To: Design
Subject: Electric cylinder, size 32, motor parallel to the barrel

Machine builders who buy pneumatic cylinders from us want programmable positions and force in the same mounting. We need an electric cylinder with a parallel motor and 150 mm of stroke, which they will build into packaging and assembly machines.

**Performance**
- Thrust both ways: 1,237 N continuous, the figure in their axis calculations, and 2,100 N peak. Speed is 250 mm/s at continuous thrust.
- Their cabinets hold 60 V DC servo drives for 400 W motors. The drive is not ours to supply.
- The rod may turn by 2° at most. Customers guide side loads outside, but 2 kg may hang on the bare rod.
- With the cylinder held by its front face only and the rod retracted, someone may lean on the rod end or the rear end with 250 N.

**Fit**
- ISO 15552 size 32 pattern: four M6 threads on a 32.5 mm square, front and rear; 30 mm spigot in front; rod thread M10 x 1.25, 22 mm long.
- Retracted, rod thread included: 400 mm long, 75 mm wide, 160 mm high, loose leads not counted. Mass 4 kg.
- Customers stock drop-in position switches for 4 mm C-slots, 2.9 mm wide, and want to set them anywhere along the stroke.
- Indoor use with splashes, IP44.
- A worn drive element between motor and cylinder must be replaceable while the cylinder hangs by its front face.

**Business**
- 400 a year. Factory cost €600, motor included; at most €6,000 for tooling.
- We turn, mill, grind, bend sheet, weld and assemble in house. Regular suppliers cover castings, forgings, profiles, mouldings, stampings, heat treatment, coatings and catalogue drive parts.

The designer's answer:

**Getting 1,237 N out of 400 W**

The output is 1,237 N × 0.25 m/s = 309 W, so the drive train may lose less than a quarter of the motor's power. I take a 60 mm servo motor for 60 V, with 1.27 Nm at 3,000 rpm. At that speed a 5 mm lead gives 3,000/60 × 5 = 250 mm/s without any reduction.

A sliding screw is the cheap choice. At about 50% efficiency it gives 1.27 × 0.95 × 0.5 × 2π/0.005 = 758 N, which is far too little. A ball screw at 90%, behind a belt at 95%, gives 1,365 N at the nut and leaves 128 N for bearings, guides and wiper. A 10 mm lead would halve the thrust unless the belt geared down 2:1, and against a 24-tooth motor pulley the driven one would then be 48 × 5/π = 76 mm across, wider than the whole cylinder may be.

For the peak, 2.15 Nm gives 2,310 N at the nut. The motor can reach 3.8 Nm, so the customer's drive must be limited to 2.15 Nm.

The screw is a bought, rolled 12 x 5 with machined ends. A ground one would spend money on accuracy that nobody asks for. With a 10 mm core and 160 mm between nut and bearing at full stroke, it buckles at about π² × 206,000 × 491/160² = 39 kN. A 16 mm screw would last longer, but it has to run inside the rod, and a 20 mm rod would keep too little wall for its threads.

**Folding the motor over the barrel**

A parallel motor can point backwards or forwards. Pointing backwards, its 124 mm adds to the 48 mm of rod outside and about 276 mm of cylinder, at least 448 mm against the 400 allowed. So it points forwards, above the barrel.

Gears could join the shafts, but they need exact centres and a greased, sealed case. A toothed belt runs dry and accepts slotted motor holes. Two 24-tooth pulleys of 5 mm pitch and a 255 mm belt give (255 − 120)/2 = 67.5 mm centres. A 225 mm belt would give 52.5 mm, and the motor would overlap the barrel by 0.25 mm. At 67.5 mm there is a gap of 14.75 mm.

At the 19.1 mm pitch radius, 2.15 Nm pulls the belt with 113 N. I pull the motor up with 150 N, or 75 N a strand; at peak the slack strand keeps 75 − 56 = 19 N. The motor slides 1 mm each way, with square nuts in the back of its plate. Its pulley has flanges. The screw's has none, so that it slides into the belt's loop.

**Keeping the rod straight and unturned**

The nut's torque tries to turn the rod. A flatted or splined rod would need a matching bush and wiper. Instead, two acetal shoes on the piston run in slots in the barrel, and the slots cost nothing once the barrel is an extrusion. At rated thrust the torque is 1.09 Nm, or 33 N on each shoe at 16.7 mm radius. On 28 × 1.8 mm of flank that is 0.65 MPa. The shoes are 5 mm wide in 5.3 mm slots, so the rod turns by 0.3/17.6, about 1°.

The rod is a chromed C45 tube, 19.92 mm outside and 14 mm inside, in a bronze bush 25 mm long. The bush alone lets it tilt by 0.08/25 = 3.2 mrad. A PTFE band on the piston, 65 mm behind the bush's middle at full stroke, bears at 1.2 mrad, before the rod cocks. To get that distance without a longer barrel, the piston has a skirt over the ball nut that carries the band.

**Where the thrust goes**

Rod end, rod, piston and nut are joined by threads. Their weakest section is the run-out groove of the M10 rod thread, 8.25 mm across: 2,100/53.5 = 39 MPa. All axial load on the screw goes into two angular contact bearings, 10 x 30 x 9, back to back in the rear cap. A threaded retainer clamps their outer rings, and a locknut their inner rings. The belt's 150 N pulls on an overhung shaft end, which I estimate at 230 N of radial load on the bearings, so P = 0.35 × 230 + 0.57 × 1,237 = 790 N. A load rating of 5.3 kN, still to be confirmed by the supplier, then gives (5.3/0.79)³ × 5 km, about 1,500 km. The screw's free end runs in an acetal bush inside the rod.

The four front screws have sleeve heads that are themselves tapped M6, so one set holds the cap and carries the machine's mounting. The heads are 22 mm long to take the standard's 16 mm of thread; 19 mm would end it at 13 mm. At the rear, four M6 screws clamp motor plate and rear cap to the barrel. The belt housing bolts on behind with six M4 screws and carries the rear M6 threads. Four of those M4 screws lie symmetrically about the screw axis, with 525 N each at peak.

Rubber bumpers stand 3 mm beyond each end of the stroke. Braking from full speed has to absorb about 3.3 J; at 2.15 Nm that takes 1.5 rad, or 1.2 mm. Tolerances take another 0.9 mm.

**What €6,000 of tooling buys**

It buys a profile die, but no die-casting tools for caps and housing. So the barrel is a 6063 extrusion, 45.5 mm square, that brings bore, shoe slots, screw ports and four switch slots with it. Only its ends, its bore and the breather's hole are machined. Caps, plate and housing are cut from 6061 bar and plate, which costs more a piece but needs no tools at 400 a year. The small turned steel parts are of a free-cutting grade. The two gaskets are bought, cut from sheet on a plotter, which needs no die. The motor comes complete with encoder and two leads, which leave its encoder end, run back along its top and drop behind the housing. No wire enters the cylinder.

Assembly starts at the rear cap: bearings and retainer, then screw, locknut, piston and rod. The greased barrel and the front cap follow, then plate and motor with a gasket between them, the belt, and the housing on its own gasket. For a new belt, take off the housing, loosen the motor and draw the screw's pulley.

**Check against the brief**

- Thrust: not shown yet. The 1,365 N and 2,310 N at the nut leave 128 N and 210 N for the friction of bearings, guides and wiper, which must be worked out before release; if it is higher, lighter-running seals must win it back. Then to be measured, together with the motor's temperature, since the gasket at its flange holds back some heat.
- Speed, supply and stroke: met, with 250 mm/s, 60 V and 400 W, and 150 mm.
- Mounting pattern, spigot and rod thread: met. The rod end's collar is 12.5 mm long, which puts the rod thread's shoulder at the standard's 26 mm in front of the mounting face; a 9 mm collar would leave it 3.5 mm short. The threads have the standard's depth of 16 mm front and rear. In front the key socket takes the first 3.5 mm, so mounting screws there must be chosen to go in at least 10 mm.
- Size: met, 359.75 mm long of 400 and 65 mm wide of 75; 137 mm high at the motor's cable outlet, about 144 mm where the leads cross, of 160.
- Mass: estimated at 3.7 kg without a holding brake. That leaves 0.3 kg, and a brake for a 60 mm motor weighs about 0.4 kg, so the 4 kg would be missed by about 0.1 kg. That much must come off the motor plate and the belt housing; to be worked out again with the chosen brake, and weighed.
- Rod rotation: about 1°, perhaps 1.5° at the ends of the profile's tolerance; to be measured.
- 2 kg on the rod: met with the load's centre at the thread's tip; at full stroke the band carries 20 × 208/65 = 64 N. On 32 × 8 mm that is 0.25 MPa, and PTFE bears about 3 MPa.
- 250 N by hand: met by calculation. The rod thread's root sees 5,500/55 = 100 MPa, and the upper front screws 250 × 312/(2 × 32.5) = 1.2 kN each, or 60 MPa; cold-drawn, their steel yields at about 375 MPa. At full stroke the same push would put about 800 N on the band, so it is allowed only with the rod in.
- Switches: slots and magnet ring are there; switching through the wall is to be tested.
- IP44: to be tested. The cylinder has a wiper, O-rings and a filtered breather. Bare metal joints would let splashes into the belt drive at the housing and at the motor's flange, which covers an oversize window in the plate, so each has a flat gasket 0.5 mm thick. The joint of plate and rear cap is still bare, and must get sealant. The housing needs a new one at each belt change; the motor's can stay in place.
- Belt change: met for the motor without a brake when hung by the front, with a 4 mm key 115 to 140 mm long, which reaches the motor's screws along its corners and still fits between motor and machine. With a brake the key must be longer by as much as the motor. It can then be laid into the corners from the side, with 255 mm between machine and screw heads, but this is open until the chosen motor's corners are checked. A rear-mounted cylinder has to come off.
- Factory cost and tooling: not costed, and the brake has to fit into the €600 too; both must be worked out from suppliers' prices before release. The rolled screw, the single profile die and the machined caps serve them.

There are three more weak spots, and I accept only the second. There is no brake, and a ball screw drives back, so a vertical load sinks when power goes. Before release the motor must get a holding brake for at least 1,237 × 0.005/(2π) = 0.98 Nm, which makes it longer, heavier and dearer and needs a feed from the customer's cabinet, still to be checked. It holds only through the belt, so a vertical load must be propped before a belt change and whenever someone works under it. There is no grease nipple; a needle reaches the screw through the breather's hole with the rod out. The ball screw, not the bearings, will limit life, and its supplier must still give the load rating from which to work that life out. What distance it has to reach is a question for the customers. The model doesn't have the holding brake yet.

design.py (build123d, millimetres) builds the pieces and their assembly, and ends with product, the parts list, where each made piece names the folder of its shop programs. Its other words: bodies: what moves as one, the first standing still; joins: how the copies of a body hold; joints: a tree, each at 0 in the pose drawn; stops: copies that meet at the end of a range; couples: gears, screws, belts and cables; cables: drawn only; order: each copy with the way it comes from, and how far; show: about six seconds of the product at work; stands: false if it is held, hung or bolted down; mounted: what a wall, door or bench holds; in_place: wound, tied or threaded where it sits; carries: the load of its use; yearly: how many are made in a year; spec: the ratings, loads, sizes and flows of such a product; drives: what moves each axis; tools: tool points with their payload; unit: two parts of one bought reducer or screw. Part 1 of 2:

FILE: design.py
"""Electric cylinder, ISO 15552 size 32, 150 mm stroke, with a parallel 400 W servo motor.

Each piece is built with its z along the cylinder, toward the rear, and its y upward.
Turned outlines are lists of (diameter, z).
"""
import math

from build123d import *


# ---- Main sizes
STROKE = 150  # the barrel is 73.5 longer than the stroke
OVERTRAVEL = 3  # from each end of the stroke to its bumper; tolerances take 0.9 and braking from full speed 1.2
LEAD = 5
AXIS_Z = 27.5
CENTRES = 67.5
MOTOR_Z = AXIS_Z + CENTRES
BODY, BODY_R = 45.5, 4
BOLT_SQUARE = 32.5  # ISO 15552 size 32, on the front and the rear face
BOLT_D, BOLT_PITCH, BOLT_HOLE = 6, 1, 6.6
LEAD_IN, EDGE = 0.5, 0.3
DOWEL_D, DOWEL_LEN, DOWEL_SLIP = 3, 10, 3.2
DOWEL_DEPTH, DOWEL_DRILL = DOWEL_LEN / 2 + 1, DOWEL_D - 0.2
CAP_DOWEL = (19.5, 9)  # clocks caps and motor plate to the barrel

# ---- Barrel
BARREL_LEN = 73.5 + STROKE
BORE = 32  # H8, fine-bored
KEYWAY_W, KEYWAY_TO = 5.3, 18.2  # two greased slots for the shoes, left as extruded
SEAT_D, SEAT_LEN = 37, 6  # seats of the caps' spigots
BORE_LEAD_IN = 1  # eases the guide band in
PORT_D, PORT_THREAD = 5, 20  # screw ports
GROOVE_OFFSET, GROOVE_W = 6, 3.2  # drop-in switches, 2.9 wide, go in through this mouth anywhere along the barrel
GROOVE_D, GROOVE_SUNK = 4.2, 2.2  # 4 mm C-slot
NOTCH_W, NOTCH_DEPTH, NOTCH_LEN = 5, 4.2, 6  # a switch's lead leaves its slot here
VENT_D, VENT_PITCH, VENT_AT = 5, 0.8, BARREL_LEN - 20  # breather under the barrel; with it out, a grease needle reaches the screw
VENT_LEN, VENT_FLATS, VENT_HEAD, VENT_BORE, VENT_PORE = 4, 8, 3, 3, 0.7
DIE_R = 0.4

# ---- Caps
CAP_LEN, BOSS_D, BOSS_LEN = 26, 33, 10
NOSE_D, NOSE_LEN = 29.99, 10
SPIGOT_D, SPIGOT_LEN = SEAT_D - 0.06, 5.5
ORING_BORE, ORING_CORD = 34, 1.5
GLAND_D, GLAND_W, GLAND_FROM = 34.7, 2.15, 1.5  # squeezes the O-ring by 22%, and is 71% filled
BUMPER_T, BUMPER_PLAY, BUMPER_BORE = 5, 0.2, 25  # the front ring bulges into its bore
FRONT_RECESS_D, FRONT_RECESS_DEPTH = BORE, 9  # the piston's nose runs into it
REAR_RECESS_D, REAR_RECESS_DEPTH = 30, 1
WIPER_D, WIPER_LEN, WIPER_BODY = 26, 5.5, 4
WIPER_GROOVE_W, WIPER_LIP_D, WIPER_LIP_T = 4.15, 22.5, 1.5  # closed groove of ISO 6195 type C
BUSH_BORE, BUSH_D, BUSH_LEN = 20, 24, 25  # ISO 2795
REAR_CAP_LEN = 10
LONG_DOWEL_LEN = REAR_CAP_LEN + DOWEL_LEN  # through the rear cap
PILOT_D, PILOT_LEN, PILOT_PLAY = 35, 11.5, 0.08  # the rear cap centres the motor plate; the retainer swells it by 0.03
HEAD_D, HEAD_LEN, HEAD_HOLE, SHANK_LEN = 10, 22, 10.5, 21
HEAD_THREAD, HEAD_DRILLED, HEAD_KEY, HEAD_KEY_LEN = 16, 18, 6.1, 3.5  # ISO 15552 mounting thread
SHANK_PLAIN = 3

# ---- Rod and piston
ROD_D, ROD_BORE = 19.92, 14  # 20 f8 with its chrome
ROD_OUT = 26  # WH of ISO 15552
STUD_D, STUD_PITCH, STUD_LEN = 10, 1.25, 22  # ISO 15552 rod thread
COLLAR_D, COLLAR_LEN, COLLAR_FLATS = 19, 12.5, 15
PLUG_D, PLUG_PITCH, PLUG_LEN = 16, 1.5, 20  # rod end in the rod
TAIL_D, TAIL_LEN = 18, 17  # rod in the piston
ROD_SEAT_D, ROD_SEAT_LEN = 20, 2.5  # centres the rod in the piston
FINE = 1  # pitch of the other fine threads
RELIEF_W, PLUG_RELIEF, RELIEF_OVER = 2, 3.15, 0.4  # thread run-outs
PISTON_D, PISTON_BODY, SKIRT_LEN, SKIRT_PLAY = 31, 30.5, 20, 0.06  # the skirt reaches over the ball nut
PISTON_LEN = PISTON_BODY + SKIRT_LEN
# At full stroke the band is 65 behind the bush's middle: it bears at 1.2 mrad of tilt, and the rod would cock in the bush at 3.2.
BAND_D, BAND_T, BAND_W, BAND_FROM, BAND_GAP = BORE - 0.1, 1.5, 8, 41.1, 1.5
# Each shoe bears on one flank, in grease, and stays clear of its slot's floor.
SHOE_LEN, SHOE_W, SHOE_FLOOR, SHOE_TOP, SHOE_AT = 33, 5, 13.6, 17.8, 23.6
SHOE_GRIP, SHOE_PLAY, SHOE_EDGE = 0.06, 0.1, 0.2  # tight across its pocket, free along it
MAGNET_D, MAGNET_BORE, MAGNET_T, MAGNET_PLAY, MAGNET_FROM, MAGNET_GAP = 30, 24, 4, 0.15, 2, 1
PISTON_SCREW_D, PISTON_SCREW_LEN, PISTON_SCREW_AT = 4, 5, 23

# ---- Ball screw and its bearings
SCREW_D, BALL_D, BALL_CIRCLE = 12, 2.5, 12.7
NUT_D, NUT_BORE, NUT_LEN, NUT_THREAD, NUT_NOSE = 25.5, 13, 26, 20, 10
SCRAPER_D, SCRAPER_T = 16, 2.5
HOOK_HOLE, HOOK_AT = 3.2, 23  # a hook spanner holds the nut while the piston is tightened
RETURN_W, RETURN_LEN, RETURN_FLOOR = 5, 10, 8.5
CIRCUITS, CIRCUIT_FROM, CIRCUIT_BALLS = 3, 5, 12
JOURNAL_D, DRIVE_D = 10, 8
TIP_D, TIP_X, TIP_LEN = 8, 16, 14
TIP_BUSH_D, TIP_BUSH_LEN, TIP_PLAY = 13.7, 10, 0.3
CLIP_GROOVE, CLIP_D, CLIP_T = 6, 12, 0.7
# A matched 7200 B pair, back to back; the locknut, at 8 Nm, shuts the inner rings on the preload that is ground into them.
# Rated thrust and belt pull give P = 790 N against C = 5.3 kN: 1500 km at full thrust, more than the ball screw lasts.
BEARING_D, BEARING_W, BEARING_FROM = 30, 9, -2
SEAL_T, SEAL_SUNK = 0.8, 0.3
SHOULDER_D, SHOULDER_STEP, THROAT_D = 25, 0.5, 18.5  # the shoulder touches the outer ring only; the throat backs the bumper
RETAINER_D, RETAINER_THREAD, RETAINER_KEY = 32, 4, 19.1
RETAINER_LEN = REAR_CAP_LEN + PILOT_LEN - BEARING_FROM - 2 * BEARING_W
SPACER_D, SPACER_LEN = 15, 4  # widens the screw's shoulder for the inner ring
LOCKNUT_FLATS, LOCKNUT_LEN, LOCKNUT_NOSE, LOCK_SCREW_D = 16, 10, 5, 3
LOCKNUT_D, LOCKNUT_BEVEL = 17.8, 0.8
LOCK_SCREW_AT = (LOCKNUT_NOSE + LOCKNUT_LEN) / 2

# ---- Belt drive, HTD 5M
TEETH, BELT_PITCH, BELT_W = 24, 5, 15
PITCH_R = TEETH * BELT_PITCH / (2 * math.pi)
BELT_LEN = 2 * CENTRES + TEETH * BELT_PITCH
BELT_BACK, BELT_TOOTH_R, BELT_TOOTH_H = 1.74, 1.49, 2.06
PULLEY_D, PULLEY_W = 37.05, 16
HTD_DEPTH, HTD_ROOT_R, HTD_TIP_R, HTD_FLANK = 2.16, 1.56, 0.48, 7  # the 5M groove
FLANGE_D, FLANGE_T, FLANGE_FLARE = 42, 1, 10
HUB_D, HUB_LEN = 28, 7
HUB_SCREW_D, HUB_SCREW_PITCH, HUB_SCREW_LEN, HUB_SCREW_AT = 4, 0.7, 6, 20
HUB_SCREW_ANGLES = (45, -45)  # opposite the key, where they take out its play
MOTOR_KEY, SCREW_KEY = (5, 18, 3, 2.3), (2, 18, 1.2, 1)  # DIN 6885 A: width, length, depth in the shaft and in the hub
KEY_AT = 10.5  # the key's middle, from the front of the teeth

# ---- Motor plate and belt housing
CASE_W, CASE_H, CASE_R, CROWN = 65, 130, 2, 3
PAD_T, PLATE_T = 8.25, 8.5
GASKET_T = 0.5  # at the motor's flange and at the belt housing
PLATE_LEN = PAD_T + PLATE_T
HOUSING_LEN, STEP_T, STEP_H = 26, 9, 58
ROOM_W, ROOM_DEPTH, ROOM_R, WALL = 45, 23.5, 5.5, 4
BELT_ROOM_DEPTH, HUB_ROOM_D = 16.5, 32  # shallower before the rear mounting threads
BAYS = [(24, 72), (85.5, 97)]  # between the screws the walls are thinned
TENSION = 1  # the motor slides this far each way
BOLT_SEAT_D, BOLT_SUNK, BOLT_LEN = 11, 8, 35
BELT_RECESS, PILOT_RELIEF_D = 2, 39
SQUARE_NUT, SQUARE_NUT_T, NUT_POCKET = 8, 4, (8.3, 13, 5.5)
CASE_SCREW_D, CASE_SCREW_HOLE, CASE_SCREW_SEAT, CASE_SCREW_IN = 4, 4.5, 7.6, 8
CASE_SCREW_X = 27
LOWER_SCREWS = [(sx * CASE_SCREW_X, sy * BOLT_SQUARE / 2) for sy in (-1, 1) for sx in (-1, 1)]
UPPER_SCREWS = [(sx * CASE_SCREW_X, CENTRES + 12) for sx in (-1, 1)]
LOWER_SCREW_LEN, UPPER_SCREW_LEN = 35, 30
CASE_PITCH, CASE_THREAD, CASE_DRILLED = 0.7, 10.5, 12.5
CASE_DOWELS = [(sx * CASE_SCREW_X, 0) for sx in (-1, 1)]
REAR_THREAD, REAR_DRILLED = 16, 17.5  # BG of ISO 15552, for a rear hinge with screws to M6x20; blind

# ---- Motor, 60 mm servo flange
MOTOR_W, MOTOR_LEN, MOTOR_FLANGE_T, MOTOR_R = 60, 124, 7, 4
MOTOR_SQUARE, MOTOR_HOLE, MOTOR_SCREW_D, MOTOR_SCREW_LEN = 49.5, 5.5, 5, 16
MOTOR_PILOT_D, MOTOR_PILOT_LEN = 50, 3
SHAFT_D, SHAFT_LEN, SHAFT_SHOULDER = 14, 30, 5
FLAT_HALF, RIB_SUNK, RIB_HALF, RIB_R, SCALLOP_R = 14, 2, 20, 0.8, 5.4
FRAME_FROM, FRAME_TO, COVER_FROM, COVER_WALL = -16, -88, -99, 2
STATOR_D, STATOR_BORE, STACK_FROM, STACK_LEN, END_TURNS = 54, 29, -79, 54, 6
SLOTS, SLOT_FROM, SLOT_TO, SLOT_MOUTH, STATOR_TOOTH = 12, 32, 48, 2, 4
POLES, CORE_D, ROTOR_D = 8, 23, 28
FRONT_BEARING, REAR_BEARING = (15, 35, 11), (10, 26, 8)  # 6202 and 6000
ENCODER_SHAFT, DISC_D, DISC_AT = 8, 30, -107
BOARD_D, BOARD_T, BOARD_AT, POST_CIRCLE = 42, 1.6, -110, 36
COVER_SCREWS = [(sx * 25.5, sy * 10) for sx in (-1, 1) for sy in (-1, 1)]
COVER_SCREW_D, COVER_SCREW_LEN, COVER_SCREW_SUNK = 3, 25, 6
OUTLET_W, OUTLET_LEN, OUTLET_H = 22, 20, 12
CABLE_D, CABLE_Y, CABLE_UP = 5.5, 5.5, 36
GROMMET_D, GROMMET_LEN, GROMMET_NECK = 9, 5, 7
WIRE_WAY, WIRE_WAY_D = (-5.5, 23.5), 6  # phase wires through the end shield
POWER_PLUG, ENCODER_PLUG = (14, 14, 26), (32, 14, 36)

# ---- Places along the cylinder; x = 0 is the front mounting face
BARREL_END = CAP_LEN + BARREL_LEN
PLATE_X = BARREL_END + REAR_CAP_LEN
MOTOR_X = PLATE_X + PAD_T - GASKET_T
PLATE_END = PLATE_X + PLATE_LEN
HOUSING_X = PLATE_END + GASKET_T
BACK_X = HOUSING_X + HOUSING_LEN
FRONT_BUMPER_X = CAP_LEN + SPIGOT_LEN - FRONT_RECESS_DEPTH
REAR_BUMPER_X = BARREL_END - SPIGOT_LEN + REAR_RECESS_DEPTH - BUMPER_T
NUT_X = REAR_BUMPER_X - OVERTRAVEL - NUT_LEN
PISTON_X = NUT_X - PISTON_BODY
ROD_X = COLLAR_LEN - ROD_OUT
ROD_LEN = PISTON_X + ROD_SEAT_LEN - ROD_X
BEARING_X = BARREL_END + BEARING_FROM
LOCKNUT_X = BEARING_X + 2 * BEARING_W
PULLEY_X = LOCKNUT_X + LOCKNUT_LEN  # the screw's pulley stops on the locknut
PULLEY_NOSE = PULLEY_X - MOTOR_X - SHAFT_SHOULDER  # the motor's pulley stops on the shaft's shoulder
TIP_BUSH_X = TIP_X + TIP_LEN - TIP_PLAY - TIP_BUSH_LEN
LOCK_THREAD = (LOCKNUT_X - BEARING_X - 1.5, PULLEY_X - BEARING_X - 0.5)

UP = (Align.CENTER, Align.CENTER, Align.MIN)
DOWN = (Align.CENTER, Align.CENTER, Align.MAX)


# ---- Shared sketches and outlines
def square(side, y=0):
    return [(sx * side / 2, y + sy * side / 2) for sx, sy in ((1, 1), (-1, 1), (-1, -1), (1, -1))]


BOLTS = square(BOLT_SQUARE)
MOTOR_BOLTS = square(MOTOR_SQUARE, CENTRES)


def half_section(outside, inside=None):
    """The face to revolve about z between two outlines that run the same way."""
    inside = inside or [(0, outside[0][1]), (0, outside[-1][1])]
    corners = list(dict.fromkeys((d / 2, z) for d, z in outside + inside[::-1]))
    with BuildSketch(Plane.XZ) as section:
        with BuildLine():
            Polyline(corners, close=True)
        make_face()
    return section.sketch


def pin_outline(d, start, end, edge=EDGE):
    return [(d - 2 * edge, start), (d, start + edge), (d, end - edge), (d - 2 * edge, end)]


def bore_outline(d, start, end, edge=EDGE):
    return [(d + 2 * edge, start), (d, start + edge), (d, end - edge), (d + 2 * edge, end)]


def circles(places, d, z):
    with BuildSketch(Plane.XY.offset(z)) as sketch:
        with Locations(*places):
            Circle(d / 2)
    return sketch.sketch


def ring(d, bore, z=0):
    with BuildSketch(Plane.XY.offset(z)) as sketch:
        Circle(d / 2)
        Circle(bore / 2, mode=Mode.SUBTRACT)
    return sketch.sketch


def hexagon(flats, z=0):
    with BuildSketch(Plane.XY.offset(z)) as sketch:
        RegularPolygon(flats / 2, 6, major_radius=False)
    return sketch.sketch


def key_outline(shaft, key, z):
    """A parallel key on the floor of its seat, on the shaft's -x side."""
    width, length, sunk, _ = key
    with BuildSketch(Plane((sunk - shaft / 2, 0, z), (0, 0, 1), (-1, 0, 0))) as sketch:
        SlotOverall(length, width)
    return sketch.sketch


def body_square(z=0):
    with BuildSketch(Plane.XY.offset(z)) as sketch:
        RectangleRounded(BODY, BODY, BODY_R)
    return sketch.sketch


def case_outline():
    half, top = CASE_W / 2, CASE_H - AXIS_Z
    with BuildSketch() as sketch:
        with BuildLine():
            Polyline((-half, top - CROWN), (-half, -AXIS_Z), (half, -AXIS_Z), (half, top - CROWN))
            ThreePointArc((half, top - CROWN), (0, top), (-half, top - CROWN))
        make_face()
        fillet(sketch.vertices(), CASE_R)
    return sketch.sketch


# ---- Barrel and caps
def barrel_section(bore=BORE):
    with BuildSketch() as section:
        RectangleRounded(BODY, BODY, BODY_R)
        Circle(bore / 2, mode=Mode.SUBTRACT)
        RectangleRounded(KEYWAY_W, 2 * KEYWAY_TO, DIE_R, mode=Mode.SUBTRACT)
        with Locations(*BOLTS):
            Circle(PORT_D / 2, mode=Mode.SUBTRACT)
        with PolarLocations(BODY / 2 - GROOVE_SUNK, 4), Locations((0, -GROOVE_OFFSET)):
            Circle(GROOVE_D / 2, mode=Mode.SUBTRACT)
            Rectangle(2 * GROOVE_SUNK, GROOVE_W, align=(Align.MIN, Align.CENTER), mode=Mode.SUBTRACT)
        lips = [v for v in section.vertices() if max(abs(v.X), abs(v.Y)) > BODY / 2 - 0.01 and min(abs(v.X), abs(v.Y)) < 2 * GROOVE_OFFSET]
        fillet(lips, DIE_R)
    return section.sketch


def switch_notches():
    with BuildSketch(Plane.XY.offset(BARREL_LEN)) as sketch:
        with PolarLocations(BODY / 2, 4), Locations((0, -GROOVE_OFFSET)):
            SlotOverall(2 * NOTCH_DEPTH, NOTCH_W)
    return sketch.sketch


def make_barrel():
    seat = [
        (SEAT_D + 2 * LEAD_IN, 0), (SEAT_D, LEAD_IN), (SEAT_D, SEAT_LEN),
        (BORE + 2 * BORE_LEAD_IN, SEAT_LEN), (BORE - 2 * BORE_LEAD_IN, SEAT_LEN + 2 * BORE_LEAD_IN)]
    with BuildPart() as barrel:
        extrude(barrel_section(), BARREL_LEN)
        for end, way in ((0, 1), (BARREL_LEN, -1)):
            revolve(half_section([(d, end + way * z) for d, z in seat]), Axis.Z, mode=Mode.SUBTRACT)
            extrude(circles(BOLTS, BOLT_D, end), way * PORT_THREAD, mode=Mode.SUBTRACT)
            extrude(circles([CAP_DOWEL], DOWEL_SLIP, end), way * DOWEL_DEPTH, mode=Mode.SUBTRACT)
        extrude(switch_notches(), -NOTCH_LEN, mode=Mode.SUBTRACT)
        with BuildSketch(Plane.XZ), Locations((0, VENT_AT)):
            Circle(VENT_D / 2)
        extrude(amount=BODY / 2, mode=Mode.SUBTRACT)
    return barrel.part


def make_breather():
    """Passes the 47 cm3 of air that each stroke moves."""
    with BuildPart() as breather:
        extrude(hexagon(VENT_FLATS), VENT_HEAD)
        revolve(half_section([*pin_outline(VENT_D, -VENT_LEN, 0, LEAD_IN)[:2], (VENT_D, 0)]), Axis.Z)
        extrude(circles([(0, 0)], VENT_BORE, -VENT_LEN), VENT_LEN + VENT_HEAD / 2, mode=Mode.SUBTRACT)
        extrude(circles([(0, 0)], VENT_D + 1, VENT_HEAD), -EDGE, mode=Mode.SUBTRACT)
        with PolarLocations(VENT_BORE / 3, 6):
            Hole(VENT_PORE / 2)
    return breather.part


def spigot_outline(face, way, gland=True):
    """A cap's spigot in the barrel, from the cap's face to its tip."""
    groove = [(SPIGOT_D, GLAND_FROM), (GLAND_D, GLAND_FROM), (GLAND_D, GLAND_FROM + GLAND_W), (SPIGOT_D, GLAND_FROM + GLAND_W)]
    steps = [(SPIGOT_D, 0), *(groove if gland else []), (SPIGOT_D, SPIGOT_LEN - 1), (SPIGOT_D - 2 * LEAD_IN, SPIGOT_LEN)]
    return [(d, face + way * z) for d, z in steps]


NOSE = [(NOSE_D - 2, -NOSE_LEN), (NOSE_D, 1 - NOSE_LEN), (NOSE_D, 0), *pin_outline(BOSS_D, 0, BOSS_LEN)[:2], (BOSS_D, BOSS_LEN)]
WIPER_GROOVE = (WIPER_LIP_T - NOSE_LEN, WIPER_LIP_T + WIPER_GROOVE_W - NOSE_LEN)
WIPER_SEAT = [*bore_outline(WIPER_LIP_D, -NOSE_LEN, 0)[:2], (WIPER_LIP_D, WIPER_GROOVE[1]), (BUSH_BORE + 1, WIPER_GROOVE[1])]
BUSH_SEAT = [
    (BUSH_BORE + 1, FRONT_BUMPER_X - BUSH_LEN), (BUSH_D, FRONT_BUMPER_X - BUSH_LEN), (BUSH_D, FRONT_BUMPER_X - 1),
    (BUSH_D + 2 * EDGE, FRONT_BUMPER_X), (FRONT_RECESS_D, FRONT_BUMPER_X), *bore_outline(FRONT_RECESS_D, 0, CAP_LEN + SPIGOT_LEN)[2:]]


def make_front_cap():
    with BuildPart() as cap:
        extrude(body_square(BOSS_LEN), CAP_LEN - BOSS_LEN)
        revolve(half_section(NOSE + spigot_outline(CAP_LEN, 1)), Axis.Z)
        revolve(half_section(WIPER_SEAT + BUSH_SEAT), Axis.Z, mode=Mode.SUBTRACT)
        extrude(circles([(0, 0)], WIPER_D, WIPER_GROOVE[0]), WIPER_GROOVE_W, mode=Mode.SUBTRACT)
        extrude(circles(BOLTS, HEAD_HOLE, 0), HEAD_LEN, mode=Mode.SUBTRACT)
        extrude(circles(BOLTS, BOLT_HOLE, 0), CAP_LEN, mode=Mode.SUBTRACT)
        extrude(circles([CAP_DOWEL], DOWEL_D, CAP_LEN), -DOWEL_DEPTH, mode=Mode.SUBTRACT)
    return cap.part


REAR_END = REAR_CAP_LEN + PILOT_LEN
REAR_PILOT = [(PILOT_D - PILOT_PLAY, REAR_CAP_LEN), *pin_outline(PILOT_D - PILOT_PLAY, 0, REAR_END, LEAD_IN)[2:]]
BUMPER_FLOOR = REAR_RECESS_DEPTH - SPIGOT_LEN
BUMPER_SEAT = [*bore_outline(REAR_RECESS_D, -SPIGOT_LEN, 0)[:2], (REAR_RECESS_D, BUMPER_FLOOR), (THROAT_D, BUMPER_FLOOR)]
RETAINER_RELIEF = REAR_END - RETAINER_THREAD - RELIEF_W
BEARING_SEAT = [
    (THROAT_D, BEARING_FROM - SHOULDER_STEP), (SHOULDER_D, BEARING_FROM - SHOULDER_STEP), (SHOULDER_D, BEARING_FROM),
    (BEARING_D, BEARING_FROM), (BEARING_D, RETAINER_RELIEF - LEAD_IN), (BEARING_D + 2 * EDGE, RETAINER_RELIEF)]


def make_rear_cap():
    thread = [
        (RETAINER_D + RELIEF_OVER, RETAINER_RELIEF), (RETAINER_D + RELIEF_OVER, RETAINER_RELIEF + RELIEF_W),
        (RETAINER_D, RETAINER_RELIEF + RELIEF_W), (RETAINER_D, REAR_END)]
    with BuildPart() as cap:
        extrude(body_square(), REAR_CAP_LEN)
        revolve(half_section(spigot_outline(0, -1)[::-1] + REAR_PILOT), Axis.Z)
        revolve(half_section(BUMPER_SEAT + BEARING_SEAT + thread), Axis.Z, mode=Mode.SUBTRACT)
        extrude(circles(BOLTS, BOLT_HOLE, 0), REAR_CAP_LEN, mode=Mode.SUBTRACT)
        extrude(circles([CAP_DOWEL], DOWEL_D, 0), REAR_CAP_LEN, mode=Mode.SUBTRACT)
    return cap.part


SLEEVE_SCREW = [*pin_outline(HEAD_D, 0, HEAD_LEN, LEAD_IN), (BOLT_D, HEAD_LEN), (BOLT_D, HEAD_LEN + SHANK_LEN - 0.8), (BOLT_D - 1.6, HEAD_LEN + SHANK_LEN)]


def make_sleeve_screw():
    """Holds the front cap; its head carries the M6 mounting thread behind a hexagon socket."""
    with BuildPart() as screw:
        revolve(half_section(SLEEVE_SCREW), Axis.Z)
        Cylinder(BOLT_D / 2, HEAD_THREAD, align=UP, mode=Mode.SUBTRACT)
        Cylinder(PORT_D / 2, HEAD_DRILLED, align=UP, mode=Mode.SUBTRACT)
        extrude(hexagon(HEAD_KEY), HEAD_KEY_LEN, mode=Mode.SUBTRACT)
    return screw.part


def make_front_bumper():
    with BuildPart() as bumper:
        extrude(ring(FRONT_RECESS_D - BUMPER_PLAY, BUMPER_BORE), BUMPER_T)
    return bumper.part


def make_rear_bumper():
    with BuildPart() as bumper:
        extrude(ring(REAR_RECESS_D - BUMPER_PLAY, THROAT_D), BUMPER_T)
    return bumper.part


def make_rod_bush():
    with BuildPart() as bush:
        revolve(half_section(pin_outline(BUSH_D + 0.04, 0, BUSH_LEN), bore_outline(BUSH_BORE, 0, BUSH_LEN)), Axis.Z)
    return bush.part


def make_rod_wiper():
    """Its body snaps into the cap's groove; one lip scrapes the rod, the other keeps the grease in."""
    heel = WIPER_LEN - WIPER_BODY
    outside = [(21, 0), (22, heel), *pin_outline(WIPER_D + 0.1, heel, WIPER_LEN)]
    lips = [(19.4, 0), (20.6, heel + 1), (19.4, WIPER_LEN - 0.5), (20.8, WIPER_LEN), (22.4, heel + 2), (24, WIPER_LEN)]
    with BuildPart() as wiper:
        revolve(half_section(outside, lips), Axis.Z)
    return wiper.part


def make_o_ring():
    with BuildPart() as seal:
        Torus((ORING_BORE + ORING_CORD) / 2, ORING_CORD / 2)
    return seal.part


# ---- Rod and piston
def stud_outline(d, pitch, face, length, relief=RELIEF_W):
    """A male thread from its shoulder to its tip, with run-out groove and chamfer; length has a sign."""
    way, root = math.copysign(1, length), d - 1.4 * pitch
    groove = [(root, 0), (root, relief), (d, relief)] if relief else [(d, 0)]
    return [(dia, face + way * z) for dia, z in (*groove, (d, abs(length) - 0.7 * pitch), (root, abs(length)))]


ROD_THREAD, ROD_CORE = PLUG_LEN + 2, PLUG_LEN + 6


def make_rod():
    core = PLUG_D - PLUG_PITCH
    inside = [
        (PLUG_D, 0), (PLUG_D, ROD_THREAD), (core, ROD_THREAD), (core, ROD_CORE), (ROD_BORE, ROD_CORE),
        *bore_outline(ROD_BORE, 0, ROD_LEN + TAIL_LEN, LEAD_IN)[2:]]
    with BuildPart() as rod:
        revolve(half_section(pin_outline(ROD_D, 0, ROD_LEN) + stud_outline(TAIL_D, FINE, ROD_LEN, TAIL_LEN), inside), Axis.Z)
    return rod.part


COLLAR = [(COLLAR_D - 2, 0), (COLLAR_D, 1), (COLLAR_D, COLLAR_LEN)]


def make_rod_end():
    stud = stud_outline(STUD_D, STUD_PITCH, 0, -STUD_LEN)[::-1]
    with BuildPart() as end:
        revolve(half_section(stud + COLLAR + stud_outline(PLUG_D, PLUG_PITCH, COLLAR_LEN, PLUG_LEN, PLUG_RELIEF)), Axis.Z)
        with PolarLocations(COLLAR_FLATS, 2):
            Box(COLLAR_FLATS, COLLAR_D, COLLAR_LEN, align=UP, mode=Mode.SUBTRACT)
    return end.part


MAGNET_GROOVE = (MAGNET_BORE, MAGNET_FROM, MAGNET_FROM + MAGNET_T + MAGNET_PLAY)
BAND_GROOVE = (BAND_D - 2 * BAND_T, BAND_FROM - 0.1, BAND_FROM + BAND_W + 0.1)
PISTON = pin_outline(PISTON_D, 0, PISTON_LEN, LEAD_IN)
PISTON_RELIEF = PISTON_BODY - NUT_NOSE - RELIEF_W
ROD_SEAT = [*bore_outline(ROD_SEAT_D, 0, 0)[:2], (ROD_SEAT_D, ROD_SEAT_LEN)]
NUT_SEAT = [(NUT_D + SKIRT_PLAY, PISTON_BODY), *bore_outline(NUT_D + SKIRT_PLAY, 0, PISTON_LEN, LEAD_IN)[2:]]


def shoe_pocket(side):
    with BuildSketch(Plane((0, side * SHOE_FLOOR, SHOE_AT), (0, 0, 1), (0, side, 0))) as sketch:
        SlotOverall(SHOE_LEN + SHOE_PLAY, SHOE_W - SHOE_GRIP)
    return sketch.sketch


def make_piston():
    inside = [
        *ROD_SEAT, (TAIL_D, ROD_SEAT_LEN), (TAIL_D, PISTON_RELIEF), (NUT_THREAD + RELIEF_OVER, PISTON_RELIEF),
        (NUT_THREAD + RELIEF_OVER, PISTON_RELIEF + RELIEF_W), (NUT_THREAD, PISTON_RELIEF + RELIEF_W), (NUT_THREAD, PISTON_BODY), *NUT_SEAT]
    with BuildPart() as piston:
        revolve(half_section(PISTON, inside), Axis.Z)
        for floor, start, end in (MAGNET_GROOVE, BAND_GROOVE):
            extrude(ring(BORE, floor, start), end - start, mode=Mode.SUBTRACT)
        for side in (1, -1):
            extrude(shoe_pocket(side), BORE / 2, mode=Mode.SUBTRACT)
        with BuildSketch(Plane.YZ), Locations((0, PISTON_SCREW_AT)):
            Circle(PISTON_SCREW_D / 2)
        extrude(amount=BORE / 2, mode=Mode.SUBTRACT)
    return piston.part


def make_shoe():
    with BuildPart() as shoe:
        with BuildSketch():
            SlotOverall(SHOE_LEN, SHOE_W)
        extrude(amount=SHOE_TOP - SHOE_FLOOR)
        chamfer(shoe.edges().group_by(Axis.Z)[-1], SHOE_EDGE)
    return shoe.part


def make_guide_band():
    with BuildPart() as band:
        extrude(ring(BAND_D, BAND_D - 2 * BAND_T), BAND_W)
        with Locations((BAND_D / 2, 0)):
            Box(4 * BAND_T, BAND_GAP, BAND_W, align=UP, mode=Mode.SUBTRACT)
    return band.part


def make_magnet_ring():
    """Ferrite bonded in rubber, and slit, so that it opens over the piston's nose."""
    with BuildPart() as magnet:
        extrude(ring(MAGNET_D, MAGNET_BORE), MAGNET_T)
        with Locations((MAGNET_D / 2, 0)):
            Box(MAGNET_D / 2, MAGNET_GAP, MAGNET_T, align=UP, mode=Mode.SUBTRACT)
    return magnet.part


# ---- Ball screw set, bought with its ends machined
def circuit_places():
    """Angle and height of each ball circuit's return; the balls lie opposite."""
    return [(120 * k, CIRCUIT_FROM + k * LEAD * 4 / 3) for k in range(CIRCUITS)]


def make_ball_screw():
    tip, clip, pulley = (x - BEARING_X for x in (TIP_X, TIP_BUSH_X, PULLEY_X))
    outline = [
        *pin_outline(TIP_D, tip, 0, LEAD_IN)[:2],
        (TIP_D, clip - CLIP_T - 0.05), (CLIP_GROOVE, clip - CLIP_T - 0.05), (CLIP_GROOVE, clip), (TIP_D, clip),
        (TIP_D, tip + TIP_LEN), *pin_outline(SCREW_D, tip + TIP_LEN, 0)[:2], (SCREW_D, -SPACER_LEN),
        (JOURNAL_D, -SPACER_LEN), *pin_outline(JOURNAL_D, 0, LOCK_THREAD[1], LEAD_IN)[2:],
        (DRIVE_D, LOCK_THREAD[1]), *pin_outline(DRIVE_D, 0, pulley + PULLEY_W + HUB_LEN, LEAD_IN)[2:]]
    # The right-hand track passes +x half a lead behind the nut's shoulder, and at each lead from there.
    phase = NUT_X - BEARING_X + LEAD / 2
    turns = range(math.ceil((tip + TIP_LEN + BALL_D - phase) / LEAD), math.floor((-SPACER_LEN - BALL_D - phase) / LEAD))
    with BuildPart() as turn:
        with BuildLine():
            Helix(LEAD, LEAD, BALL_CIRCLE / 2)
        with BuildSketch(Plane.XZ), Locations((BALL_CIRCLE / 2, 0)):
            Circle(0.54 * BALL_D)
        sweep(is_frenet=True)
    with BuildPart() as screw:
        revolve(half_section(outline).rotate(Axis.Z, 90), Axis.Z)
        with Locations(*[(0, 0, phase + k * LEAD) for k in turns]):
            add(turn.part, mode=Mode.SUBTRACT)
        extrude(key_outline(DRIVE_D, SCREW_KEY, pulley + KEY_AT), DRIVE_D, mode=Mode.SUBTRACT)
    return screw.part


def return_pocket(angle=0, z=0):
    with BuildSketch(Plane.YZ.offset(RETURN_FLOOR)) as sketch, Locations((0, z)):
        SlotOverall(RETURN_LEN, RETURN_W, rotation=-40)
    return sketch.sketch.rotate(Axis.Z, angle)


def make_ball_nut():
    outside = [*pin_outline(NUT_THREAD, -NUT_NOSE, 0, LEAD_IN)[:2], (NUT_THREAD, 0), (NUT_D, 0), *pin_outline(NUT_D, 0, NUT_LEN)[2:]]
    with BuildPart() as nut:
        revolve(half_section(outside, [(NUT_BORE, -NUT_NOSE), (NUT_BORE, NUT_LEN)]), Axis.Z)
        with Locations((0, 0, -NUT_NOSE), (0, 0, NUT_LEN - SCRAPER_T)):
            Cylinder(SCRAPER_D / 2, SCRAPER_T, align=UP, mode=Mode.SUBTRACT)
        with BuildSketch(Plane.YZ.offset(NUT_D / 2)), Locations((0, HOOK_AT)):
            Circle(HOOK_HOLE / 2)
        extrude(amount=-HOOK_HOLE, mode=Mode.SUBTRACT)
        for angle, z in circuit_places():
            extrude(return_pocket(angle, z), NUT_D / 2, mode=Mode.SUBTRACT)
            # The loaded balls of each circuit are drawn in one with the nut
            turned = [25 * (k - (CIRCUIT_BALLS - 1) / 2) for k in range(CIRCUIT_BALLS)]
            with Locations(*[Rot(Z=angle + 180 + a) * Pos(BALL_CIRCLE / 2, 0, z + LEAD * a / 360) * Rot(Y=90) for a in turned]):
                Sphere(BALL_D / 2)
    return nut.part


def make_ball_return():
    with BuildPart() as insert:
        extrude(return_pocket(), NUT_D / 2)
        Cylinder(NUT_D / 2 - 0.2, 2 * RETURN_LEN, rotation=(0, 0, 180), mode=Mode.INTERSECT)
    return insert.part


def make_nut_wiper():
    with BuildPart() as wiper:
        extrude(ring(SCRAPER_D + 0.04, SCREW_D + 0.1), SCRAPER_T)
    return wiper.part


TIP_BUSH = pin_outline(TIP_BUSH_D, 0, TIP_BUSH_LEN, LEAD_IN), bore_outline(TIP_D + 0.1, 0, TIP_BUSH_LEN)
SPACER = pin_outline(SPACER_D, 0, SPACER_LEN), bore_outline(JOURNAL_D + 0.05, 0, SPACER_LEN, 0.1)


def make_tip_bush():
    with BuildPart() as bush:
        revolve(half_section(*TIP_BUSH), Axis.Z)
    return bush.part


def make_spacer():
    with BuildPart() as spacer:
        revolve(half_section(*SPACER), Axis.Z)
    return spacer.part


RETAINER_NOSE, RETAINER_RECESS = RETAINER_LEN - RETAINER_THREAD, 1
RETAINER = [(BEARING_D - 0.4, 0), (BEARING_D - 0.4, RETAINER_NOSE), *pin_outline(RETAINER_D, RETAINER_NOSE, RETAINER_LEN, LEAD_IN)]


def make_retainer():
    """Clamps the outer rings; its recess clears the inner ones. Peak thrust shears the cap's thread with 10 MPa."""
    with BuildPart() as retainer:
        revolve(half_section(RETAINER), Axis.Z)
        Cylinder(SHOULDER_D / 2, RETAINER_RECESS, align=UP, mode=Mode.SUBTRACT)
        extrude(hexagon(RETAINER_KEY), RETAINER_LEN, mode=Mode.SUBTRACT)
    return retainer.part


LOCKNUT = [
    *pin_outline(SPACER_D, 0, LOCKNUT_NOSE)[:2], (SPACER_D, LOCKNUT_NOSE),
    (LOCKNUT_D, LOCKNUT_NOSE), (LOCKNUT_D, LOCKNUT_LEN - LOCKNUT_BEVEL), (LOCKNUT_FLATS - 1, LOCKNUT_LEN)]


def make_locknut():
    with BuildPart() as nut:
        revolve(half_section(LOCKNUT), Axis.Z)
        extrude(hexagon(LOCKNUT_FLATS), LOCKNUT_LEN, mode=Mode.INTERSECT)
        Hole(JOURNAL_D / 2)
        with BuildSketch(Plane.XZ), Locations((0, LOCK_SCREW_AT)):
            Circle(LOCK_SCREW_D / 2)
        extrude(amount=-LOCKNUT_FLATS, mode=Mode.SUBTRACT)
    return nut.part


def make_inner_ring(bore, d, width, balls=8):
    """A ball bearing's inner ring, drawn in one with its balls"""
    section = (d - bore) / 2
    with BuildPart() as inner:
        revolve(half_section([(bore + 0.6 * section, 0), (bore + 0.6 * section, width)], bore_outline(bore, 0, width)), Axis.Z)
        with Locations((0, 0, width / 2)), PolarLocations((bore + d) / 4, balls, start_angle=90):
            Sphere(0.27 * section, rotation=(0, 90, 0))
    return inner.part


def make_outer_ring(bore, d, width):
    section = (d - bore) / 2
    with BuildPart() as outer:
        revolve(half_section(pin_outline(d, 0, width), [(d - 0.6 * section, 0), (d - 0.6 * section, width)]), Axis.Z)
        with Locations((0, 0, width / 2)):
            Torus((bore + d) / 4, 0.27 * section + 0.02, mode=Mode.SUBTRACT)
    return outer.part


def make_bearing_seal():
    section = (BEARING_D - JOURNAL_D) / 2
    with BuildPart() as seal:
        extrude(ring(BEARING_D - 0.6 * section, JOURNAL_D + 0.6 * section), SEAL_T)
    return seal.part


# ---- Belt drive; the pulleys are stock ones, bought finish-bored
def pulley_teeth(phase):
    centre = Vector(PULLEY_D / 2 - HTD_DEPTH + HTD_ROOT_R, 0)
    with BuildSketch() as groove:
        with BuildLine():
            root = CenterArc(centre, HTD_ROOT_R, 90 + HTD_FLANK, 180 - 2 * HTD_FLANK)
            mouth = [root @ t + Vector(HTD_DEPTH, 0).rotate(Axis.Z, angle) for t, angle in ((0, HTD_FLANK), (1, -HTD_FLANK))]
            Polyline(root @ 0, *mouth, root @ 1)
        make_face()
    with BuildSketch() as teeth:
        Circle(PULLEY_D / 2)
        with PolarLocations(0, TEETH):
            add(groove.sketch, mode=Mode.SUBTRACT)
        fillet([v for v in teeth.vertices() if math.hypot(v.X, v.Y) > PULLEY_D / 2 - 0.01], HTD_TIP_R)
    return teeth.sketch.rotate(Axis.Z, phase)


def stock_pulley(shaft, key, nose=0, phase=0):
    """The key carries the torque; two set screws in the hub lock it on the shaft."""
    end = PULLEY_W + HUB_LEN
    with BuildPart() as pulley:
        extrude(pulley_teeth(phase), PULLEY_W)
        revolve(half_section(pin_outline(HUB_D, -nose, end)), Axis.Z)
        revolve(half_section(bore_outline(shaft, -nose, end, 0.2)), Axis.Z, mode=Mode.SUBTRACT)
        with Locations((-shaft / 2, 0, -nose)):
            Box(2 * key[3], key[0], nose + end, align=UP, mode=Mode.SUBTRACT)
        for angle in HUB_SCREW_ANGLES:
            with BuildSketch(Plane.YZ.rotated((0, 0, angle))), Locations((0, HUB_SCREW_AT)):
                Circle(HUB_SCREW_D / 2)
            extrude(amount=HUB_D, mode=Mode.SUBTRACT)
    return pulley.part


def make_screw_pulley():
    """It has no flanges, so that it slides into the belt's loop."""
    return stock_pulley(DRIVE_D, SCREW_KEY)


def make_motor_pulley():
    return stock_pulley(SHAFT_D, MOTOR_KEY, PULLEY_NOSE, 180 / TEETH)


def make_pulley_flange():
    flare = (FLANGE_D - PULLEY_D) / 2 * math.tan(math.radians(FLANGE_FLARE))
    face = [(HUB_D, 0), (PULLEY_D, 0), (FLANGE_D, flare)]
    with BuildPart() as flange:
        revolve(half_section(face, [(d, z + FLANGE_T) for d, z in face]), Axis.Z)
    return flange.part


def make_key(shaft, key):
    with BuildPart() as bar:
        extrude(key_outline(shaft, key, 0), key[0])
    return bar.part


def belt_place(run):
    """Centre and outward direction of the belt after so much of its pitch line."""
    half, run = divmod(run, BELT_LEN / 2)
    rise = min(run, CENTRES)
    return Pos(0, CENTRES - rise if half else rise) * Rot(Z=180 * half + math.degrees((run - rise) / PITCH_R))


def make_belt():
    with BuildPart() as belt:
        with BuildSketch():
            with Locations((0, CENTRES / 2)):
                SlotCenterToCenter(CENTRES, PULLEY_D + 2 * BELT_BACK, rotation=90)
                SlotCenterToCenter(CENTRES, PULLEY_D, rotation=90, mode=Mode.SUBTRACT)
            with Locations(*[belt_place(k * BELT_PITCH) * Pos(PULLEY_D / 2 - BELT_TOOTH_H, 0) for k in range(round(BELT_LEN / BELT_PITCH))]):
                SlotOverall(BELT_TOOTH_H + BELT_TOOTH_R + 0.1, 2 * BELT_TOOTH_R, align=(Align.MIN, Align.CENTER))
        extrude(amount=BELT_W)
    return belt.part


# ---- Motor plate and belt housing; their origin is on the screw's axis
def motor_window():
    with BuildSketch() as sketch, Locations((0, CENTRES)):
        SlotCenterToCenter(2 * TENSION, MOTOR_PILOT_D + 0.1, rotation=90)
    return sketch.sketch


def motor_slots():
    with BuildSketch() as sketch, Locations(*MOTOR_BOLTS):
        SlotCenterToCenter(2 * TENSION, MOTOR_HOLE, rotation=90)
    return sketch.sketch


def nut_pockets():
    with BuildSketch(Plane.XY.offset(PLATE_LEN)) as sketch, Locations(*MOTOR_BOLTS):
        RectangleRounded(*NUT_POCKET[:2], 2.2)
    return sketch.sketch


def make_motor_plate():
    with BuildPart() as plate:
        extrude(case_outline(), PLATE_LEN)
        with Locations((0, BODY / 2 + CASE_H / 2)):
            Box(2 * CASE_W, CASE_H, PAD_T, align=UP, mode=Mode.SUBTRACT)
        chamfer(plate.edges().group_by(Axis.Z)[0] + plate.edges().group_by(Axis.Z)[-1], EDGE)
        extrude(belt_room(PLATE_LEN), -BELT_RECESS, mode=Mode.SUBTRACT)
        extrude(circles([(0, 0)], PILOT_RELIEF_D, PLATE_LEN), -BOLT_SUNK, mode=Mode.SUBTRACT)
        revolve(half_section([*bore_outline(PILOT_D, 0, 0, LEAD_IN)[:2], (PILOT_D, PLATE_LEN)]), Axis.Z, mode=Mode.SUBTRACT)
        with Locations(*[(x, y, PLATE_LEN) for x, y in BOLTS]):
            CounterBoreHole(BOLT_HOLE / 2, BOLT_SEAT_D / 2, BOLT_SUNK)
        extrude(motor_window(), PLATE_LEN, mode=Mode.SUBTRACT)
        chamfer(plate.edges(Select.LAST).group_by(Axis.Z)[0], LEAD_IN)
        extrude(motor_slots(), PLATE_LEN, mode=Mode.SUBTRACT)
        extrude(nut_pockets(), -NUT_POCKET[2], mode=Mode.SUBTRACT)
        extrude(circles(LOWER_SCREWS + UPPER_SCREWS, CASE_SCREW_D, PLATE_LEN), -CASE_THREAD, mode=Mode.SUBTRACT)
        extrude(circles(LOWER_SCREWS, CASE_SCREW_D - CASE_PITCH, PLATE_LEN), -CASE_DRILLED, mode=Mode.SUBTRACT)
        extrude(circles(CASE_DOWELS, DOWEL_D, PLATE_LEN), -DOWEL_LEN / 2, mode=Mode.SUBTRACT)
        extrude(circles(CASE_DOWELS, DOWEL_DRILL, PLATE_LEN), -DOWEL_DEPTH, mode=Mode.SUBTRACT)
        extrude(circles([CAP_DOWEL], DOWEL_SLIP, 0), DOWEL_DEPTH, mode=Mode.SUBTRACT)
    return plate.part


def belt_room(z=0):
    with BuildSketch(Plane.XY.offset(z)) as sketch, Locations((0, (CENTRES + TENSION) / 2)):
        SlotCenterToCenter(CENTRES + TENSION, ROOM_W, rotation=90)
    return sketch.sketch


def hub_rooms():
    with BuildSketch() as sketch:
        Circle(HUB_ROOM_D / 2)
        with Locations((0, CENTRES)):
            SlotCenterToCenter(2 * TENSION, ROOM_W, rotation=90)
    return sketch.sketch


def side_bays():
    with BuildSketch() as sketch:
        for low, high in BAYS:
            with Locations((0, (low + high) / 2)):
                RectangleRounded(CASE_W - 2 * WALL, high - low, ROOM_R)
    return sketch.sketch


def make_belt_housing():
    back = HOUSING_LEN + STEP_T
    with BuildPart() as housing:
        extrude(case_outline(), back)
        with Locations((0, STEP_H - AXIS_Z + CASE_H / 2, HOUSING_LEN)):
            Box(2 * CASE_W, CASE_H, STEP_T, align=UP, mode=Mode.SUBTRACT)
        chamfer(housing.edges().group_by(Axis.Z)[0] + housing.edges().group_by(Axis.Z)[-1], EDGE)
        extrude(belt_room(), BELT_ROOM_DEPTH, mode=Mode.SUBTRACT)
        extrude(hub_rooms(), ROOM_DEPTH, mode=Mode.SUBTRACT)
        extrude(side_bays(), ROOM_DEPTH, mode=Mode.SUBTRACT)
        for places, length in ((LOWER_SCREWS, LOWER_SCREW_LEN), (UPPER_SCREWS, UPPER_SCREW_LEN)):
            with Locations(*[(x, y, back) for x, y in places]):
                CounterBoreHole(CASE_SCREW_HOLE / 2, CASE_SCREW_SEAT / 2, back - length + CASE_SCREW_IN)
        extrude(circles(CASE_DOWELS, DOWEL_SLIP, 0), DOWEL_DEPTH, mode=Mode.SUBTRACT)
        extrude(circles(BOLTS, BOLT_D, back), -REAR_THREAD, mode=Mode.SUBTRACT)
        extrude(circles(BOLTS, PORT_D, back), -REAR_DRILLED, mode=Mode.SUBTRACT)
    return housing.part


def make_housing_gasket():
    """Renewed at each belt change; the housing's dowels hold it in place."""
    with BuildPart() as gasket:
        extrude(case_outline(), GASKET_T)
        extrude(belt_room(), GASKET_T, mode=Mode.SUBTRACT)
        extrude(side_bays(), GASKET_T, mode=Mode.SUBTRACT)
        extrude(circles(LOWER_SCREWS + UPPER_SCREWS, CASE_SCREW_HOLE, 0), GASKET_T, mode=Mode.SUBTRACT)
        extrude(circles(CASE_DOWELS, DOWEL_SLIP, 0), GASKET_T, mode=Mode.SUBTRACT)
    return gasket.part


def make_motor_gasket():
    """Sits on the motor's pilot, and slides with the motor; its origin is the middle of the flange face."""
    with BuildPart() as gasket:
        with BuildSketch():
            RectangleRounded(MOTOR_W, MOTOR_W, MOTOR_R)
            Circle(MOTOR_PILOT_D / 2 + 0.1, mode=Mode.SUBTRACT)
            with Locations(*square(MOTOR_SQUARE)):
                Circle(MOTOR_HOLE / 2, mode=Mode.SUBTRACT)
        extrude(amount=GASKET_T)
    return gasket.part


# ---- Servo motor, bought complete; the origin of its parts is the middle of the flange face
def motor_section(z):
    half, rib = MOTOR_W / 2, MOTOR_W / 2 - RIB_SUNK
    side = [(half, FLAT_HALF), (rib, FLAT_HALF + 1), (rib, RIB_HALF)]
    corner = side + [(y, x) for x, y in side[::-1]]
    with BuildSketch(Plane.XY.offset(z)) as sketch:
        Polygon(*[Vector(p).rotate(Axis.Z, 90 * k) for k in range(4) for p in corner], align=None)
        with Locations(*square(MOTOR_SQUARE)):
            Circle(SCALLOP_R, mode=Mode.SUBTRACT)
        fillet([v for v in sketch.vertices() if max(abs(v.X), abs(v.Y)) > rib - 0.01], RIB_R)
    return sketch.sketch


def make_motor_flange():
    bore, d, width = FRONT_BEARING
    inside = [(STATOR_D - 4, FRAME_FROM), (STATOR_D - 4, -width - 1), (d, -width - 1), (d, 0), (d - 4, 0), (d - 4, 1), (bore + 0.5, 1), (bore + 0.5, MOTOR_PILOT_LEN)]
    with BuildPart() as flange:
        with BuildSketch():
            RectangleRounded(MOTOR_W, MOTOR_W, MOTOR_R)
            with Locations(*square(MOTOR_SQUARE)):
                Circle(MOTOR_HOLE / 2, mode=Mode.SUBTRACT)
        extrude(amount=-MOTOR_FLANGE_T)
        extrude(motor_section(FRAME_FROM), -FRAME_FROM - MOTOR_FLANGE_T)
        revolve(half_section([(MOTOR_PILOT_D, 0), *pin_outline(MOTOR_PILOT_D, 0, MOTOR_PILOT_LEN, LEAD_IN)[2:]]), Axis.Z)
        revolve(half_section(inside), Axis.Z, mode=Mode.SUBTRACT)
    return flange.part


def make_motor_frame():
    with BuildPart() as frame:
        extrude(motor_section(FRAME_TO), FRAME_FROM - FRAME_TO)
        Cylinder(STATOR_D / 2, MOTOR_LEN, align=DOWN, mode=Mode.SUBTRACT)
    return frame.part


def stator_slots():
    with BuildSketch(Plane.XY.offset(STACK_FROM)) as sketch:
        Circle(SLOT_TO / 2)
        Circle(SLOT_FROM / 2, mode=Mode.SUBTRACT)
        with PolarLocations(SLOT_TO / 2, SLOTS):
            Rectangle(SLOT_TO / 2, STATOR_TOOTH, mode=Mode.SUBTRACT)
    return sketch.sketch


def make_motor_stator():
    """A stack of insulated laminations; each slot opens to the bore between the tooth tips."""
    with BuildPart() as stator:
        extrude(ring(STATOR_D, STATOR_BORE, STACK_FROM), STACK_LEN)
        extrude(stator_slots(), STACK_LEN, mode=Mode.SUBTRACT)
        with BuildSketch(Plane.XY.offset(STACK_FROM)), PolarLocations(STATOR_BORE / 2, SLOTS, start_angle=180 / SLOTS):
            Rectangle(2 * (SLOT_FROM - STATOR_BORE), SLOT_MOUTH)
        extrude(amount=STACK_LEN, mode=Mode.SUBTRACT)
    return stator.part


def make_motor_winding():
    with BuildPart() as winding:
        for start in (STACK_FROM - END_TURNS, STACK_FROM + STACK_LEN):
            revolve(half_section(pin_outline(SLOT_TO + 3, start, start + END_TURNS, 1), bore_outline(SLOT_FROM - 2, start, start + END_TURNS, 0.8)), Axis.Z)
        extrude(stator_slots(), STACK_LEN)
    return winding.part


def make_motor_rotor():
    front, _, width = FRONT_BEARING
    rear = REAR_BEARING[0]
    outline = [
        (ENCODER_SHAFT, DISC_AT), (ENCODER_SHAFT, COVER_FROM - 1), (rear, COVER_FROM - 1), (rear, FRAME_TO), (rear + 3, FRAME_TO),
        (rear + 3, STACK_FROM), (CORE_D, STACK_FROM), (CORE_D, STACK_FROM + STACK_LEN), (front + 4, STACK_FROM + STACK_LEN),
        (front + 4, -width), (front, -width), (front, SHAFT_SHOULDER), (SHAFT_D, SHAFT_SHOULDER), *pin_outline(SHAFT_D, 0, SHAFT_LEN, LEAD_IN)[2:]]
    with BuildPart() as rotor:
        revolve(half_section(outline), Axis.Z)
        extrude(key_outline(SHAFT_D, MOTOR_KEY, PULLEY_X + KEY_AT - MOTOR_X), SHAFT_D, mode=Mode.SUBTRACT)
    return rotor.part


def make_rotor_magnet():
    with BuildPart() as magnet:
        ends = STACK_FROM, STACK_FROM + STACK_LEN
        revolve(half_section([(ROTOR_D, z) for z in ends], [(CORE_D, z) for z in ends]), Axis.Z, 360 / POLES - 5)
    return magnet.part

def make_motor_end_shield():
    bore, d, width = REAR_BEARING
    inside = [(bore + 1, COVER_FROM), (bore + 1, FRAME_TO - width - 1), (d - 4, FRAME_TO - width - 1), (d - 4, FRAME_TO - width), (d, FRAME_TO - width), (d, FRAME_TO)]
    with BuildPart() as shield:
        extrude(motor_section(COVER_FROM), FRAME_TO - COVER_FROM)
        revolve(half_section(inside), Axis.Z, mode=Mode.SUBTRACT)
        with Locations((0, 0, BOARD_AT)), PolarLocations(POST_CIRCLE / 2, 3, start_angle=30):
            Cylinder(2, COVER_FROM - BOARD_AT, align=UP)
        extrude(circles([WIRE_WAY], WIRE_WAY_D, COVER_FROM), FRAME_TO - COVER_FROM, mode=Mode.SUBTRACT)
        extrude(circles(COVER_SCREWS, COVER_SCREW_D, COVER_FROM), COVER_SCREW_SUNK + 2, mode=Mode.SUBTRACT)
    return shield.part


def make_encoder_disc():
    with BuildPart() as disc:
        extrude(ring(ENCODER_SHAFT + 6, ENCODER_SHAFT, DISC_AT), COVER_FROM - 1 - DISC_AT)
        extrude(ring(DISC_D, ENCODER_SHAFT, DISC_AT), 1)
    return disc.part


def make_encoder_board():
    with BuildPart() as board:
        extrude(circles([(0, 0)], BOARD_D, BOARD_AT), -BOARD_T)
        with Locations((0, -11, BOARD_AT)):
            Box(8, 6, 2, align=UP)  # optical read head
        with Locations((0, -6, BOARD_AT - BOARD_T)):
            Box(10, 4, 1.5, align=DOWN)  # RS-422 line driver
        with Locations((CABLE_Y, 12, BOARD_AT - BOARD_T)):
            Box(14, 5, 5, align=DOWN)  # socket of the lead
    return board.part


def make_encoder_cover():
    depth, floor = MOTOR_LEN + COVER_FROM, COVER_WALL - MOTOR_LEN
    with BuildPart() as cover:
        extrude(motor_section(-MOTOR_LEN), depth)
        with Locations((0, MOTOR_W / 2, -MOTOR_LEN)):
            Box(OUTLET_W, 2 * OUTLET_H, OUTLET_LEN, align=UP)
        fillet(cover.edges().group_by(Axis.Y)[-1].sort_by(Axis.Z)[:3], 2)
        extrude(circles([(0, 0)], STATOR_D, floor), depth, mode=Mode.SUBTRACT)
        with Locations((0, MOTOR_W / 2, floor)):
            Box(OUTLET_W - 3, 2 * OUTLET_H - 2.6, OUTLET_LEN - 2 * COVER_WALL, align=UP, mode=Mode.SUBTRACT)
        extrude(circles([(-CABLE_Y, CABLE_UP), (CABLE_Y, CABLE_UP)], GROMMET_NECK, OUTLET_LEN - MOTOR_LEN), -COVER_WALL, mode=Mode.SUBTRACT)
        extrude(circles(COVER_SCREWS, 8, floor), depth - COVER_WALL)
        extrude(circles(COVER_SCREWS, COVER_SCREW_D + 0.4, -MOTOR_LEN), depth, mode=Mode.SUBTRACT)
        extrude(circles(COVER_SCREWS, 2 * COVER_SCREW_D, -MOTOR_LEN), COVER_SCREW_SUNK, mode=Mode.SUBTRACT)
    return cover.part


def make_grommet():
    outside = [(GROMMET_NECK, -COVER_WALL), (GROMMET_NECK, 0), (GROMMET_D, 0), (GROMMET_D, GROMMET_LEN - 1), (GROMMET_NECK, GROMMET_LEN)]
    with BuildPart() as grommet:
        revolve(half_section(outside, [(CABLE_D, -COVER_WALL), (CABLE_D, GROMMET_LEN)]), Axis.Z)
    return grommet.part


def make_power_plug():
    width, height, length = POWER_PLUG
    with BuildPart() as plug:
        with BuildSketch():
            RectangleRounded(width, height, 1.5)
        extrude(amount=-length)
        with Locations((0, height / 2, -length)):
            Box(3, 3, length / 2, align=UP)  # key
        with Locations((0, 0, -length)), GridLocations(6.35, 6.35, 2, 2):
            Cylinder(2, 10, align=UP, mode=Mode.SUBTRACT)
    return plug.part


def make_encoder_plug():
    width, height, length = ENCODER_PLUG
    with BuildPart() as plug:
        with BuildSketch():
            RectangleRounded(width, height, 3)
        extrude(amount=-length)
        with BuildSketch(Plane.XY.offset(-length)) as shell:
            Trapezoid(18, 8.4, 80)
            fillet(shell.vertices(), 2)
            Trapezoid(15, 6, 80, mode=Mode.SUBTRACT)
        extrude(amount=-6)
    return plug.part


# ---- Standard parts
def make_cap_screw(d, length):
    head, key = {3: (5.5, 2.5), 4: (7, 3), 5: (8.5, 4), 6: (10, 5)}[d]
    with BuildPart() as screw:
        revolve(half_section([*pin_outline(d, -length, 0, d / 10)[:2], (d, 0), (head, 0), *pin_outline(head, 0, d, d / 10)[2:]]), Axis.Z)
        extrude(hexagon(key, d), -0.55 * d, mode=Mode.SUBTRACT)
    return screw.part


def make_set_screw(d, length):
    with BuildPart() as screw:
        revolve(half_section([*pin_outline(d, -length, 0, 0.12 * d)[:2], (d, 0)]), Axis.Z)
        extrude(hexagon(d / 2), -0.4 * length, mode=Mode.SUBTRACT)
    return screw.part


def make_square_nut():
    with BuildPart() as nut:
        Box(SQUARE_NUT, SQUARE_NUT, SQUARE_NUT_T, align=UP)
        Hole(MOTOR_SCREW_D / 2)
    return nut.part


def make_dowel(length=DOWEL_LEN):
    with BuildPart() as dowel:
        revolve(half_section(pin_outline(DOWEL_D, 0, length)), Axis.Z)
    return dowel.part


def make_tip_clip():
    with BuildPart() as clip:
        extrude(ring(CLIP_D, CLIP_GROOVE), CLIP_T)
        with Locations((CLIP_D / 2, 0)):
            Box(CLIP_D, 0.85 * CLIP_GROOVE, CLIP_T, align=UP, mode=Mode.SUBTRACT)
    return clip.part


def at(x, across=0, up=0, turn=0):
    """A place on the cylinder's axis, or beside it."""
    return Plane((x, across, AXIS_Z + up), (0, 1, 0), (1, 0, 0)).location * Rot(Z=turn)


OUTLET_X = MOTOR_X - MOTOR_LEN + OUTLET_LEN
POWER_END, ENCODER_END = (170, 56), (100, 78)  # the plugs lie behind the barrel
SHAFTS = [(0, DRIVE_D), (CENTRES, SHAFT_D)]  # height above the screw, and diameter

if __name__ == "__main__":
    motor = at(MOTOR_X, up=CENTRES)
    sleeve_screw, o_ring, dowel, shoe = make_sleeve_screw(), make_o_ring(), make_dowel(), make_shoe()
    pulley_flange, hub_screw, bearing_seal = make_pulley_flange(), make_set_screw(HUB_SCREW_D, HUB_SCREW_LEN), make_bearing_seal()
    gland = GLAND_FROM + GLAND_W / 2
    assembly = Compound(children=[
        at(CAP_LEN) * make_barrel(),  # Barrel-1
        at(CAP_LEN + VENT_AT, up=-BODY / 2) * Rot(X=90) * Rot(Z=30) * make_breather(),  # Breather-1
        at(0) * make_front_cap(),  # Front cap-1
        at(BARREL_END) * make_rear_cap(),  # Rear cap-1
        *[at(0, *p) * sleeve_screw for p in BOLTS],  # Sleeve screw
        at(FRONT_BUMPER_X - BUSH_LEN) * make_rod_bush(),  # Rod bush-1
        at(-NOSE_LEN) * make_rod_wiper(),  # Rod wiper-1
        at(FRONT_BUMPER_X) * make_front_bumper(),  # Front bumper-1
        at(REAR_BUMPER_X) * make_rear_bumper(),  # Rear bumper-1
